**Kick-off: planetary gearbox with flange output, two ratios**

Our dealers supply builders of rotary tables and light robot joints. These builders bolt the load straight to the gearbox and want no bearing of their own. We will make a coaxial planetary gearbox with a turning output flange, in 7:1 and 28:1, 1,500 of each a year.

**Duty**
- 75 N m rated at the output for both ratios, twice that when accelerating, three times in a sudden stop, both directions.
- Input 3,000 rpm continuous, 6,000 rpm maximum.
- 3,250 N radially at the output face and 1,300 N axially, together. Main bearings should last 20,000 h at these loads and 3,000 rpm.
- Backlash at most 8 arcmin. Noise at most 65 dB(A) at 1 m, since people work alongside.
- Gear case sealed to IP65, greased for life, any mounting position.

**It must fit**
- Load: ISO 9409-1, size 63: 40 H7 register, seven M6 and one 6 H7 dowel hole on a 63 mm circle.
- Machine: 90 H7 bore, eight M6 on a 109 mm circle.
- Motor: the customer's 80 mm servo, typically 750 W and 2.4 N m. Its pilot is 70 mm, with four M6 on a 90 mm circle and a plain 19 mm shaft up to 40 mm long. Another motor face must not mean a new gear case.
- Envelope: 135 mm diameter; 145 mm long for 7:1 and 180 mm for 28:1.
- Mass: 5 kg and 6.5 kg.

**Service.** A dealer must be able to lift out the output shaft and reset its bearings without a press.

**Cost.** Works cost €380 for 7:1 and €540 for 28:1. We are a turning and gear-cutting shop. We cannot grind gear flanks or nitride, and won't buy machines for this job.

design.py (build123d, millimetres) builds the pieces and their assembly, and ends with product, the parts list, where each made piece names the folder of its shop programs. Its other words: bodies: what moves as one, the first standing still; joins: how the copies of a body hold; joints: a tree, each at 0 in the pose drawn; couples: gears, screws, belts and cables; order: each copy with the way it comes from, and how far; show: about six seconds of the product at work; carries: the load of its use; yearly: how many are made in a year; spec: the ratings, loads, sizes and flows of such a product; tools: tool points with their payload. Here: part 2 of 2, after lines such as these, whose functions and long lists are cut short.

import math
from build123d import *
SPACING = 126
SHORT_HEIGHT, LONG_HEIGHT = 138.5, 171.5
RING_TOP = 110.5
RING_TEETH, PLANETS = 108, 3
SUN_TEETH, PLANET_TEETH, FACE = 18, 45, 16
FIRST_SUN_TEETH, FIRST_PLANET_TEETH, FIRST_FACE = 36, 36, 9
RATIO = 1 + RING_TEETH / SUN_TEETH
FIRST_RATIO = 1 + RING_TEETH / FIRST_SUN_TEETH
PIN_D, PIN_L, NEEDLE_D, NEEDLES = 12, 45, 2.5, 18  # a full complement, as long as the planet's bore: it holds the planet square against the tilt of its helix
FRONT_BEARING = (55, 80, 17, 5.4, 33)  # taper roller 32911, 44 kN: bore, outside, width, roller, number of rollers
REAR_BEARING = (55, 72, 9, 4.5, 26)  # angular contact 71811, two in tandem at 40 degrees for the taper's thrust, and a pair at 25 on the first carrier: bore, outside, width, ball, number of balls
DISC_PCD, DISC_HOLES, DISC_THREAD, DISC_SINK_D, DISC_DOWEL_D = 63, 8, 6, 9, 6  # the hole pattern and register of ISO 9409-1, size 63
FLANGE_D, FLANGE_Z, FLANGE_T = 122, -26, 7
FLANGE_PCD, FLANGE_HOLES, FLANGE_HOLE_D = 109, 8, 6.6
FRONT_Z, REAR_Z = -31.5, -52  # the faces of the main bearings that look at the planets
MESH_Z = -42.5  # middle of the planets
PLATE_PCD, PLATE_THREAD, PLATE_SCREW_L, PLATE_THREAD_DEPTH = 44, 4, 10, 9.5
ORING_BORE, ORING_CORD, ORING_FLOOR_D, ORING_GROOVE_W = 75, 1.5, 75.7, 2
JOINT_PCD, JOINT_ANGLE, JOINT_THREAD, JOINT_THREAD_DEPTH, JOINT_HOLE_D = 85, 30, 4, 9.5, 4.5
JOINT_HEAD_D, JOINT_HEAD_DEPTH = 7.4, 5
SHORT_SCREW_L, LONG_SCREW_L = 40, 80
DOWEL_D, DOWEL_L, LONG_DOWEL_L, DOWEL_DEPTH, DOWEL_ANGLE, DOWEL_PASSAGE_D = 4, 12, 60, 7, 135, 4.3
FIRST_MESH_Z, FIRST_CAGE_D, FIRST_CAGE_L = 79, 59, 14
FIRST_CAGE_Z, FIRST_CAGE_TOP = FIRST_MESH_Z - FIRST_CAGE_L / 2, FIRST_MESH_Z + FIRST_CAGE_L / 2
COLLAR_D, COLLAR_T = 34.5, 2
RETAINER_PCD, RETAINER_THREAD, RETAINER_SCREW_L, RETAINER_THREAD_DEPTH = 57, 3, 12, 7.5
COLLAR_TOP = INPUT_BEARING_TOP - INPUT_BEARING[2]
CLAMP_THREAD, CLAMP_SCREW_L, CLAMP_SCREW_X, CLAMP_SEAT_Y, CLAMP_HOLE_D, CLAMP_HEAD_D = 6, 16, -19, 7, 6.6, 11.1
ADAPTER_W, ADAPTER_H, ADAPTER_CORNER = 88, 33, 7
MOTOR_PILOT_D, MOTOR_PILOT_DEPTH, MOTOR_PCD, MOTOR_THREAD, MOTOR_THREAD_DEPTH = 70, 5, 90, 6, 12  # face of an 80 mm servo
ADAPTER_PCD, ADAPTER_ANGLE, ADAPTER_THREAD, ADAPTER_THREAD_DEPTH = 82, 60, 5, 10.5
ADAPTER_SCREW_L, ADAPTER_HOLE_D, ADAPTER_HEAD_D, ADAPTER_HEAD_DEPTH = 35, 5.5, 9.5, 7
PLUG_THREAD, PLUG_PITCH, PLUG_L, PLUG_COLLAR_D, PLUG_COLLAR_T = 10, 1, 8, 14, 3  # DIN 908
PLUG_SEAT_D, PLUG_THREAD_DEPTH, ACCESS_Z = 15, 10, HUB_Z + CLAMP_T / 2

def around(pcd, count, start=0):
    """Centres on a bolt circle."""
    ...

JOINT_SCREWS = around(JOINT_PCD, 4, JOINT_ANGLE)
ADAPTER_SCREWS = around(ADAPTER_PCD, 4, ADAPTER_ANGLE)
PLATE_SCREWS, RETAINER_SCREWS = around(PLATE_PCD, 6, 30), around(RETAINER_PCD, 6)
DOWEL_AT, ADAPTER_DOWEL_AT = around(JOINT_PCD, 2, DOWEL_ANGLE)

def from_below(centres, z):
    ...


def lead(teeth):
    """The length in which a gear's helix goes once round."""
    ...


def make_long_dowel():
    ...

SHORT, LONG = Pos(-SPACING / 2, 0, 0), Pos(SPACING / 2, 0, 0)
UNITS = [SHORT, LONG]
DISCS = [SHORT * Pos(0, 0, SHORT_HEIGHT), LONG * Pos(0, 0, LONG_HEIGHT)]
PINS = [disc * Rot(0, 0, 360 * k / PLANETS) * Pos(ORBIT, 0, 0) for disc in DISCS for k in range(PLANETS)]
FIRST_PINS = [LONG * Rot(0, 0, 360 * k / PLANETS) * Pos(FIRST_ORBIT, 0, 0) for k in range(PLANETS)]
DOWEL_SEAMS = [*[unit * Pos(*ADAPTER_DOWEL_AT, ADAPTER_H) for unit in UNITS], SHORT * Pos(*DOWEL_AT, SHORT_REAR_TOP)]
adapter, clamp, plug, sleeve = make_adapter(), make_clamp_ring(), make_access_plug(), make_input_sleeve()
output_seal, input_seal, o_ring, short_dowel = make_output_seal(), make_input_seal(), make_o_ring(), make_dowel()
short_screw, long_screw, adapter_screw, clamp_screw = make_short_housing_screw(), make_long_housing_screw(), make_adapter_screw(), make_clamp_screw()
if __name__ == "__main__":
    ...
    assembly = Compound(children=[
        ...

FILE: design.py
        *[seam * Pos(0, 0, DOWEL_DEPTH - DOWEL_L) * short_dowel for seam in DOWEL_SEAMS],  # Dowel
        LONG * Pos(*DOWEL_AT, RING_TOP + DOWEL_DEPTH - LONG_DOWEL_L) * make_long_dowel(),  # Long dowel-1
        *[SHORT * at * short_screw for at in from_below(JOINT_SCREWS, ADAPTER_H + JOINT_HEAD_DEPTH)],  # Short housing screw
        *[LONG * at * long_screw for at in from_below(JOINT_SCREWS, ADAPTER_H + JOINT_HEAD_DEPTH)],  # Long housing screw
        *[unit * at * adapter_screw for unit in UNITS for at in from_below(ADAPTER_SCREWS, ADAPTER_HEAD_DEPTH)],  # Adapter screw
        *[unit * Pos(CLAMP_SCREW_X, ADAPTER_W / 2 - PLUG_COLLAR_T, ACCESS_Z) * Rot(-90, 0, 0) * plug for unit in UNITS],  # Access plug
    ])


# ---- The product
# The housings' pilot, flange face and insides are masked and stay bright steel; one finish is given
GOLD, BLACK, SILVER, BRIGHT = "#b5a37a paint", "black anodised", "#d5d7da steel", "ground steel"
TEMPERED, CASE_STEEL, ALUMINIUM = "alloy steel 42CrMo4", "case-hardening steel 16MnCr5", "aluminium 6061-T6"
TAPER_BEARING = "taper roller bearing 32911, 55 x 80 x 17"
RATED_TORQUE, RADIAL_LOAD, AXIAL_LOAD, EFFICIENCY = 75, 3250, 1300, 0.95  # N m and N at the disc; of one stage
X_SHORT, X_LONG, Z = -SPACING / 2, SPACING / 2, [0, 0, 1]
BELOW = [0, 0, -1]


def made(name, material, finish, **more):
    return {name: {"folder": name.lower().replace(" ", "_"), "material": material, "finish": finish, **more}}


def bought(name, sold_as, material, finish, grams, **more):
    return {name: {"bought": sold_as, "material": material, "finish": finish, "grams": grams, **more}}


def bearing_pieces(name, sold_as, grams):
    shares = {"outer ring": 0.45, "balls": 0.17, "inner ring": 0.38}
    return {f"{name} {part}": {"bought": sold_as, "material": "bearing steel", "finish": BRIGHT, "grams": round(grams * share, 1)} for part, share in shares.items()}


def bearing(name, n):
    return [f"{name} bearing {part}-{n}" for part in ("outer ring", "balls", "inner ring")]


def copies(name, first, count):
    return [f"{name}-{first + k}" for k in range(count)]


def put(what, way=None, travel=0, **more):
    return {"put": [what] if isinstance(what, str) else what, **({"from": way, "travel": travel} if way else {}), **more}


def wind(group, way, travel, turn, x):
    """Helical teeth go into mesh along their lead."""
    # Only the gears need to turn, but the whole group is turned with them
    return put("@" + group, way, travel, lead=turn, at=[x, 0, 0])


def planet_steps(first, names):
    """Each planet takes its needles and, in its recesses, both washers; it goes into its window as one pack, and its pin follows from behind."""
    gear, needles, washer, pin = names
    steps = []
    for k, (x, y) in enumerate(around(2, PLANETS)):
        n = first + k
        lower, upper = copies(washer, 2 * n - 1, 2)
        steps += [{"group": f"{gear} {n}", "steps": [put(f"{gear}-{n}"), put(lower, BELOW, 5), put(f"{needles}-{n}", Z, 20), put(upper, Z, 5)]},
                  put(f"@{gear} {n}", [x, y, 0], 40), put(f"{pin}-{n}", BELOW, PIN_L + 5)]
    return steps


OUTPUT_STAGE = ("Planet", "Needle set", "Thrust washer", "Planet pin")
FIRST_STAGE = ("First planet", "First needle set", "First thrust washer", "First planet pin")


def output_end_steps(n, version, x):
    """The seal rides in on the disc, and is then pushed flush with the nose."""
    carrier_steps = [put(f"Output carrier-{n}"), put(f"Output seal-{n}", BELOW, 70), put(f"Front bearing inner ring-{n}", BELOW, 60), *planet_steps(PLANETS * (n - 1) + 1, OUTPUT_STAGE)]
    return [put(f"{version} housing-1", Z, LONG_HEIGHT), put(f"Front bearing outer ring-{n}", Z, 30),
            {"group": f"output carrier {n}", "steps": carrier_steps}, wind(f"output carrier {n}", Z, 70, lead(RING_TEETH), x),
            put(bearing("Rear", 2 * n - 1), BELOW, 35), put(bearing("Rear", 2 * n), BELOW, 25), put(f"Preload shim-{n}", BELOW, 15), put(f"End plate-{n}", BELOW, 15),
            put(copies("Plate screw", len(PLATE_SCREWS) * (n - 1) + 1, len(PLATE_SCREWS)), BELOW, 15), put(f"O-ring-{n}", BELOW, 15)]


def input_end_steps(n, version, x, sun_copy, sun_teeth, dowel_copy):
    """The rear housing is warmed with its sleeve to take the hub's bearings, and is built up aside, so that its sun is wound into mesh by hand."""
    hub_steps = [put(f"{version} input hub-1"), put(sun_copy, Z, 20), put(bearing("Input", 2 * n - 1), BELOW, 45), put(bearing("Input", 2 * n), Z, 65)]
    rear_steps = [put(f"{version} rear housing-1"), put(f"Input sleeve-{n}", Z, 45), {"group": f"input hub {n}", "steps": hub_steps}, put(f"@input hub {n}", Z, 70), put(f"Input shim-{n}", Z, 55),
                  put(f"Bearing retainer-{n}", Z, 55), put(copies("Retainer screw", len(RETAINER_SCREWS) * (n - 1) + 1, len(RETAINER_SCREWS)), Z, 25), put(f"Input seal-{n}", BELOW, 35)]
    return [{"group": f"input end {n}", "steps": rear_steps}, wind(f"input end {n}", BELOW, 50, -lead(sun_teeth), x), put(dowel_copy, BELOW, LONG_SCREW_L + 10),
            put(copies(f"{version} housing screw", 1, 4), BELOW, LONG_SCREW_L + 10), put(f"Clamp ring-{n}", BELOW, 20), put(f"Clamp screw-{n}", [0, 1, 0], 25),
            put(f"Dowel-{n}", BELOW, 15), put(f"Adapter-{n}", BELOW, 30), put(copies("Adapter screw", 4 * n - 3, 4), BELOW, 45), put(f"Access plug-{n}", [0, 1, 0], 15)]


first_carrier_steps = [put("First carrier-1"), put("Sun-2", Z, 20), *planet_steps(1, FIRST_STAGE), put(bearing("Carrier", 1), Z, 60)]
first_stage_steps = [put("Ring housing-1"), {"group": "first carrier", "steps": first_carrier_steps}, wind("first carrier", Z, 55, lead(RING_TEETH), X_LONG),
                     put("Bore snap ring-1", Z, 50), put(bearing("Carrier", 2), BELOW, 20), put("Carrier spacer-1", BELOW, 10), put("O-ring-3", BELOW, 15)]
# The grease that goes in before each rear housing, and keeps the washers in their recesses, is not drawn
order = [
    *output_end_steps(1, "Short", X_SHORT),
    *input_end_steps(1, "Short", X_SHORT, "Sun-1", SUN_TEETH, "Dowel-3"),
    *output_end_steps(2, "Long", X_LONG),
    {"group": "first stage", "steps": first_stage_steps}, wind("first stage", BELOW, 45, -lead(SUN_TEETH), X_LONG),
    *input_end_steps(2, "Long", X_LONG, "First sun-1", FIRST_SUN_TEETH, "Long dowel-1"),
]

# Balls, rollers and needles run at about half speed and the washers float; here each goes with one neighbour
bodies = {"housings": [], "first carrier": ["First carrier-1", "Sun-2", *copies("Carrier bearing inner ring", 1, 2), *copies("First planet pin", 1, PLANETS)]}
# Dowels (m6) are tight by their own oversize, and are drawn at nominal size; all screws get thread locker
joins = [["Sun-2", "First carrier-1", "press"], ["Dowel-3", "Short housing-1", "press"], ["Long dowel-1", "Long housing-1", "press"],
         *[[copy, "First carrier-1", "press"] for copy in copies("Carrier bearing inner ring", 1, 2) + copies("First planet pin", 1, PLANETS)]]
joints, couples = [], []
for n, (version, x, sun_copy) in enumerate([("Short", X_SHORT, "Sun-1"), ("Long", X_LONG, "First sun-1")], 1):
    hub, carrier_copy, rear_copy = f"{version} input hub-1", f"Output carrier-{n}", f"{version} rear housing-1"
    hub_rings, pin_copies = copies("Input bearing inner ring", 2 * n - 1, 2), copies("Planet pin", PLANETS * (n - 1) + 1, PLANETS)
    bodies[f"{version.lower()} input"] = [hub, sun_copy, *hub_rings, f"Clamp ring-{n}", f"Clamp screw-{n}"]
    bodies[f"{version.lower()} output"] = [carrier_copy, f"Front bearing inner ring-{n}", *copies("Rear bearing inner ring", 2 * n - 1, 2), f"Preload shim-{n}", f"End plate-{n}",
                                           *copies("Plate screw", len(PLATE_SCREWS) * (n - 1) + 1, len(PLATE_SCREWS)), *pin_copies]
    joins += [[f"Front bearing outer ring-{n}", f"{version} housing-1", "press"], [f"Front bearing inner ring-{n}", carrier_copy, "press"],
              *[[ring_copy, f"{version} housing-1", "press"] for ring_copy in copies("Rear bearing outer ring", 2 * n - 1, 2)], [f"Output seal-{n}", f"{version} housing-1", "press"],
              [f"Input seal-{n}", rear_copy, "press"], [f"Dowel-{n}", rear_copy, "press"], [sun_copy, hub, "press"],
              [f"Clamp ring-{n}", hub, "clamp"],  # only nipped up until the motor's shaft is in the hub
              *[[ring_copy, f"Input sleeve-{n}", "press"] for ring_copy in copies("Input bearing outer ring", 2 * n - 1, 2)],
              *[[ring_copy, hub, "press"] for ring_copy in hub_rings], *[[pin_copy, carrier_copy, "press"] for pin_copy in pin_copies]]
    joints += [{"name": f"{version.lower()} {end}", "type": "hinge", "on": "housings", "moves": f"{version.lower()} {end}", "at": [x, 0, z], "axis": Z}
               for end, z in (("input", COLLAR_TOP - COLLAR_T / 2), ("output", DISCS[n - 1].position.Z + FRONT_Z + FRONT_BEARING[2] / 2))]
joints.append({"name": "first carrier", "type": "hinge", "on": "housings", "moves": "first carrier", "at": [X_LONG, 0, FIRST_CAGE_TOP + REAR_BEARING[2] / 2], "axis": Z})

# Each stage: its sun's joint and copy, its carrier's joint, its ring, its pieces, its first planet's number, the pins' places, and the teeth of sun and planet
STAGES = [("short input", "Sun-1", "short output", "Short housing-1", OUTPUT_STAGE, 1, [at * Pos(0, 0, MESH_Z) for at in PINS[:PLANETS]], SUN_TEETH, PLANET_TEETH),
          ("long input", "First sun-1", "first carrier", "Ring housing-1", FIRST_STAGE, 1, [at * Pos(0, 0, FIRST_MESH_Z) for at in FIRST_PINS], FIRST_SUN_TEETH, FIRST_PLANET_TEETH),
          ("first carrier", "Sun-2", "long output", "Long housing-1", OUTPUT_STAGE, PLANETS + 1, [at * Pos(0, 0, MESH_Z) for at in PINS[PLANETS:]], SUN_TEETH, PLANET_TEETH)]
for sun_joint, sun_copy, carrier_joint, ring_copy, (gear_name, needle_name, washer_name, _), first, places, sun_teeth, planet_teeth in STAGES:
    couples.append({"follows": carrier_joint, "drive": sun_joint, "ratio": sun_teeth / (sun_teeth + RING_TEETH), "between": [f"{gear_name}-{first}", sun_copy], "planet": True})
    for n, at in enumerate(places, first):
        name = f"{gear_name.lower()} {n}"
        bodies[name] = [f"{gear_name}-{n}", f"{needle_name}-{n}", *copies(washer_name, 2 * n - 1, 2)]
        joints.append({"name": name, "type": "hinge", "on": carrier_joint, "moves": name, "at": list(at.position), "axis": Z})
        couples.append({"follows": name, "drive": carrier_joint, "ratio": -RING_TEETH / planet_teeth, "between": [f"{gear_name}-{n}", ring_copy], "planet": True})

# The gearbox is sold without a motor, so it has no drives, cables or boards.
product = {
    "name": "Helical planetary gearbox with disc output, 90 mm frame: one stage (7:1) and two stages (28:1)",
    "yearly": 1500,  # of each version
    "pieces": {
        **made("Short housing", TEMPERED, GOLD), **made("Long housing", TEMPERED, GOLD), **made("Ring housing", TEMPERED, GOLD),
        **made("Short rear housing", ALUMINIUM, BLACK), **made("Long rear housing", ALUMINIUM, BLACK), **made("Adapter", ALUMINIUM, BLACK),
        **made("Output carrier", TEMPERED, SILVER), **made("First carrier", TEMPERED, "steel"),
        **made("End plate", "steel C45", "blackened steel"), **made("Bearing retainer", "steel C45", "blackened steel"), **made("Carrier spacer", "steel C45", BRIGHT),
        **made("Input sleeve", "steel C45", BRIGHT),
        **made("Preload shim", "spring steel", "steel"), **made("Input shim", "spring steel", "steel"),
        **made("Thrust washer", "spring steel", "steel"), **made("First thrust washer", "spring steel", "steel"),
        **made("Planet", CASE_STEEL, "steel"), **made("First planet", CASE_STEEL, "steel"), **made("Sun", CASE_STEEL, "steel"), **made("First sun", CASE_STEEL, "steel"),
        **made("Planet pin", "bearing steel 100Cr6", BRIGHT), **made("First planet pin", "bearing steel 100Cr6", BRIGHT),
        **made("Short input hub", TEMPERED, BRIGHT), **made("Long input hub", TEMPERED, BRIGHT), **made("Clamp ring", TEMPERED, "blackened steel"),
        **bought("Front bearing outer ring", TAPER_BEARING, "bearing steel", BRIGHT, 95), **bought("Front bearing inner ring", TAPER_BEARING, "bearing steel", BRIGHT, 180),
        **bearing_pieces("Rear bearing", "angular contact ball bearing 71811 B, 40 degrees, 55 x 72 x 9, matched for tandem", 83),
        **bearing_pieces("Carrier bearing", "angular contact ball bearing 71811 AC, 55 x 72 x 9", 83),
        **bearing_pieces("Input bearing", "angular contact ball bearing 71906 AC, 30 x 47 x 9", 49),
        **bought("Needle set", "needle bearing, full complement of 18 needle rollers 2.5 x 15, grade G2", "bearing steel", BRIGHT, 10.4),
        **bought("First needle set", "needle bearing, roller and cage assembly K 6 x 9 x 8", "bearing steel", BRIGHT, 1),
        **bought("Output seal", "rotary shaft seal 78 x 87 x 6, slim section, made to order, nbr", "rubber", "black rubber", 11),
        **bought("Input seal", "rotary shaft seal 28 x 40 x 7, type AS, fkm", "rubber", "black rubber", 10),
        **bought("Bore snap ring", "bore circlip, flat snap ring SB 72 x 2, groove 73.6 x 2.15", "spring steel", "blackened spring steel", 9.5, flexible=True),
        **bought("Access plug", "screw plug DIN908 M10x1, steel, hexagon socket 5", "mild steel S235", "blackened steel", 7.3,
                 threads=[{"male": True, "d": PLUG_THREAD, "pitch": PLUG_PITCH, "from": [0, 0, -1.5 * PLUG_PITCH], "to": [0, 0, -PLUG_L]}]),
        "O-ring": {"bought": f"ORING {ORING_BORE}x{ORING_CORD}", "material": "rubber NBR"},
        "Dowel": {"bought": f"ISO2338 {DOWEL_D}x{DOWEL_L}"},
        "Long dowel": {"bought": f"ISO2338 {DOWEL_D}x{LONG_DOWEL_L}"},
        "Short housing screw": {"bought": f"ISO4762 M{JOINT_THREAD}x{SHORT_SCREW_L}", "finish": "blackened steel"},
        "Long housing screw": {"bought": f"ISO4762 M{JOINT_THREAD}x{LONG_SCREW_L}", "finish": "blackened steel"},
        "Adapter screw": {"bought": f"ISO4762 M{ADAPTER_THREAD}x{ADAPTER_SCREW_L}", "finish": "blackened steel"},
        "Plate screw": {"bought": f"ISO10642 M{PLATE_THREAD}x{PLATE_SCREW_L}", "finish": "blackened steel"},
        "Retainer screw": {"bought": f"ISO10642 M{RETAINER_THREAD}x{RETAINER_SCREW_L}", "finish": "blackened steel"},
        "Clamp screw": {"bought": f"ISO4762 M{CLAMP_THREAD}x{CLAMP_SCREW_L}", "finish": "blackened steel"},
    },
    "bodies": bodies,
    "joins": joins,
    "joints": joints,
    "couples": couples,
    "order": order,
    # The payload is the disc's rated axial load, as a mass that stands on it
    "tools": [{"on": f"Output carrier-{n}", "at": list(disc.position), "payload_kg": round(AXIAL_LOAD / 9.81)} for n, disc in enumerate(DISCS, 1)],
    "carries": [{"on": [f"Output carrier-{n}"], "newtons": AXIAL_LOAD} for n in (1, 2)],
    "spec": {
        "size": [SPACING + FLANGE_D, FLANGE_D, LONG_HEIGHT],  # the two side by side
        "grams": 4700 + 6300,
        "ip": 65,  # of the gear case; the clamp's room behind the input seal is closed by the motor, without a gasket
        # The motor is the customer's, so rated is the torque that the input is rated to take
        "work": [{"drive": f"{version} input", "by": "motor", "out": f"{version} output", "travel": 360 / ratio, "newtons": 1000 * RATED_TORQUE,
                  "rated": round(1000 * RATED_TORQUE / ratio / EFFICIENCY**stages, -2)} for version, ratio, stages in (("short", RATIO, 1), ("long", RATIO * FIRST_RATIO, 2))],
        "mates": [*[[f"Output carrier-{n}", f"PCD {DISC_PCD}"] for n in (1, 2)], *[[f"Adapter-{n}", f"PCD {MOTOR_PCD}"] for n in (1, 2)],
                  *[[f"{version} housing-1", f"PCD {FLANGE_PCD}"] for version in ("Short", "Long")]],
        "loads": [*[{"joint": f"{version} output", "newton_metres": RATED_TORQUE} for version in ("short", "long")],
                  *[{"on": f"Output carrier-{n}", "newtons": RADIAL_LOAD, "way": [0, 1, 0], "at": list(disc.position)} for n, disc in enumerate(DISCS, 1)]],
    },
    "show": [{"move": {"short input": 360 * RATIO, "long input": 360 * RATIO}, "seconds": 3, "steady": True},
             {"move": {"short input": 0, "long input": 180 * RATIO * FIRST_RATIO}, "seconds": 3, "steady": True}],
}
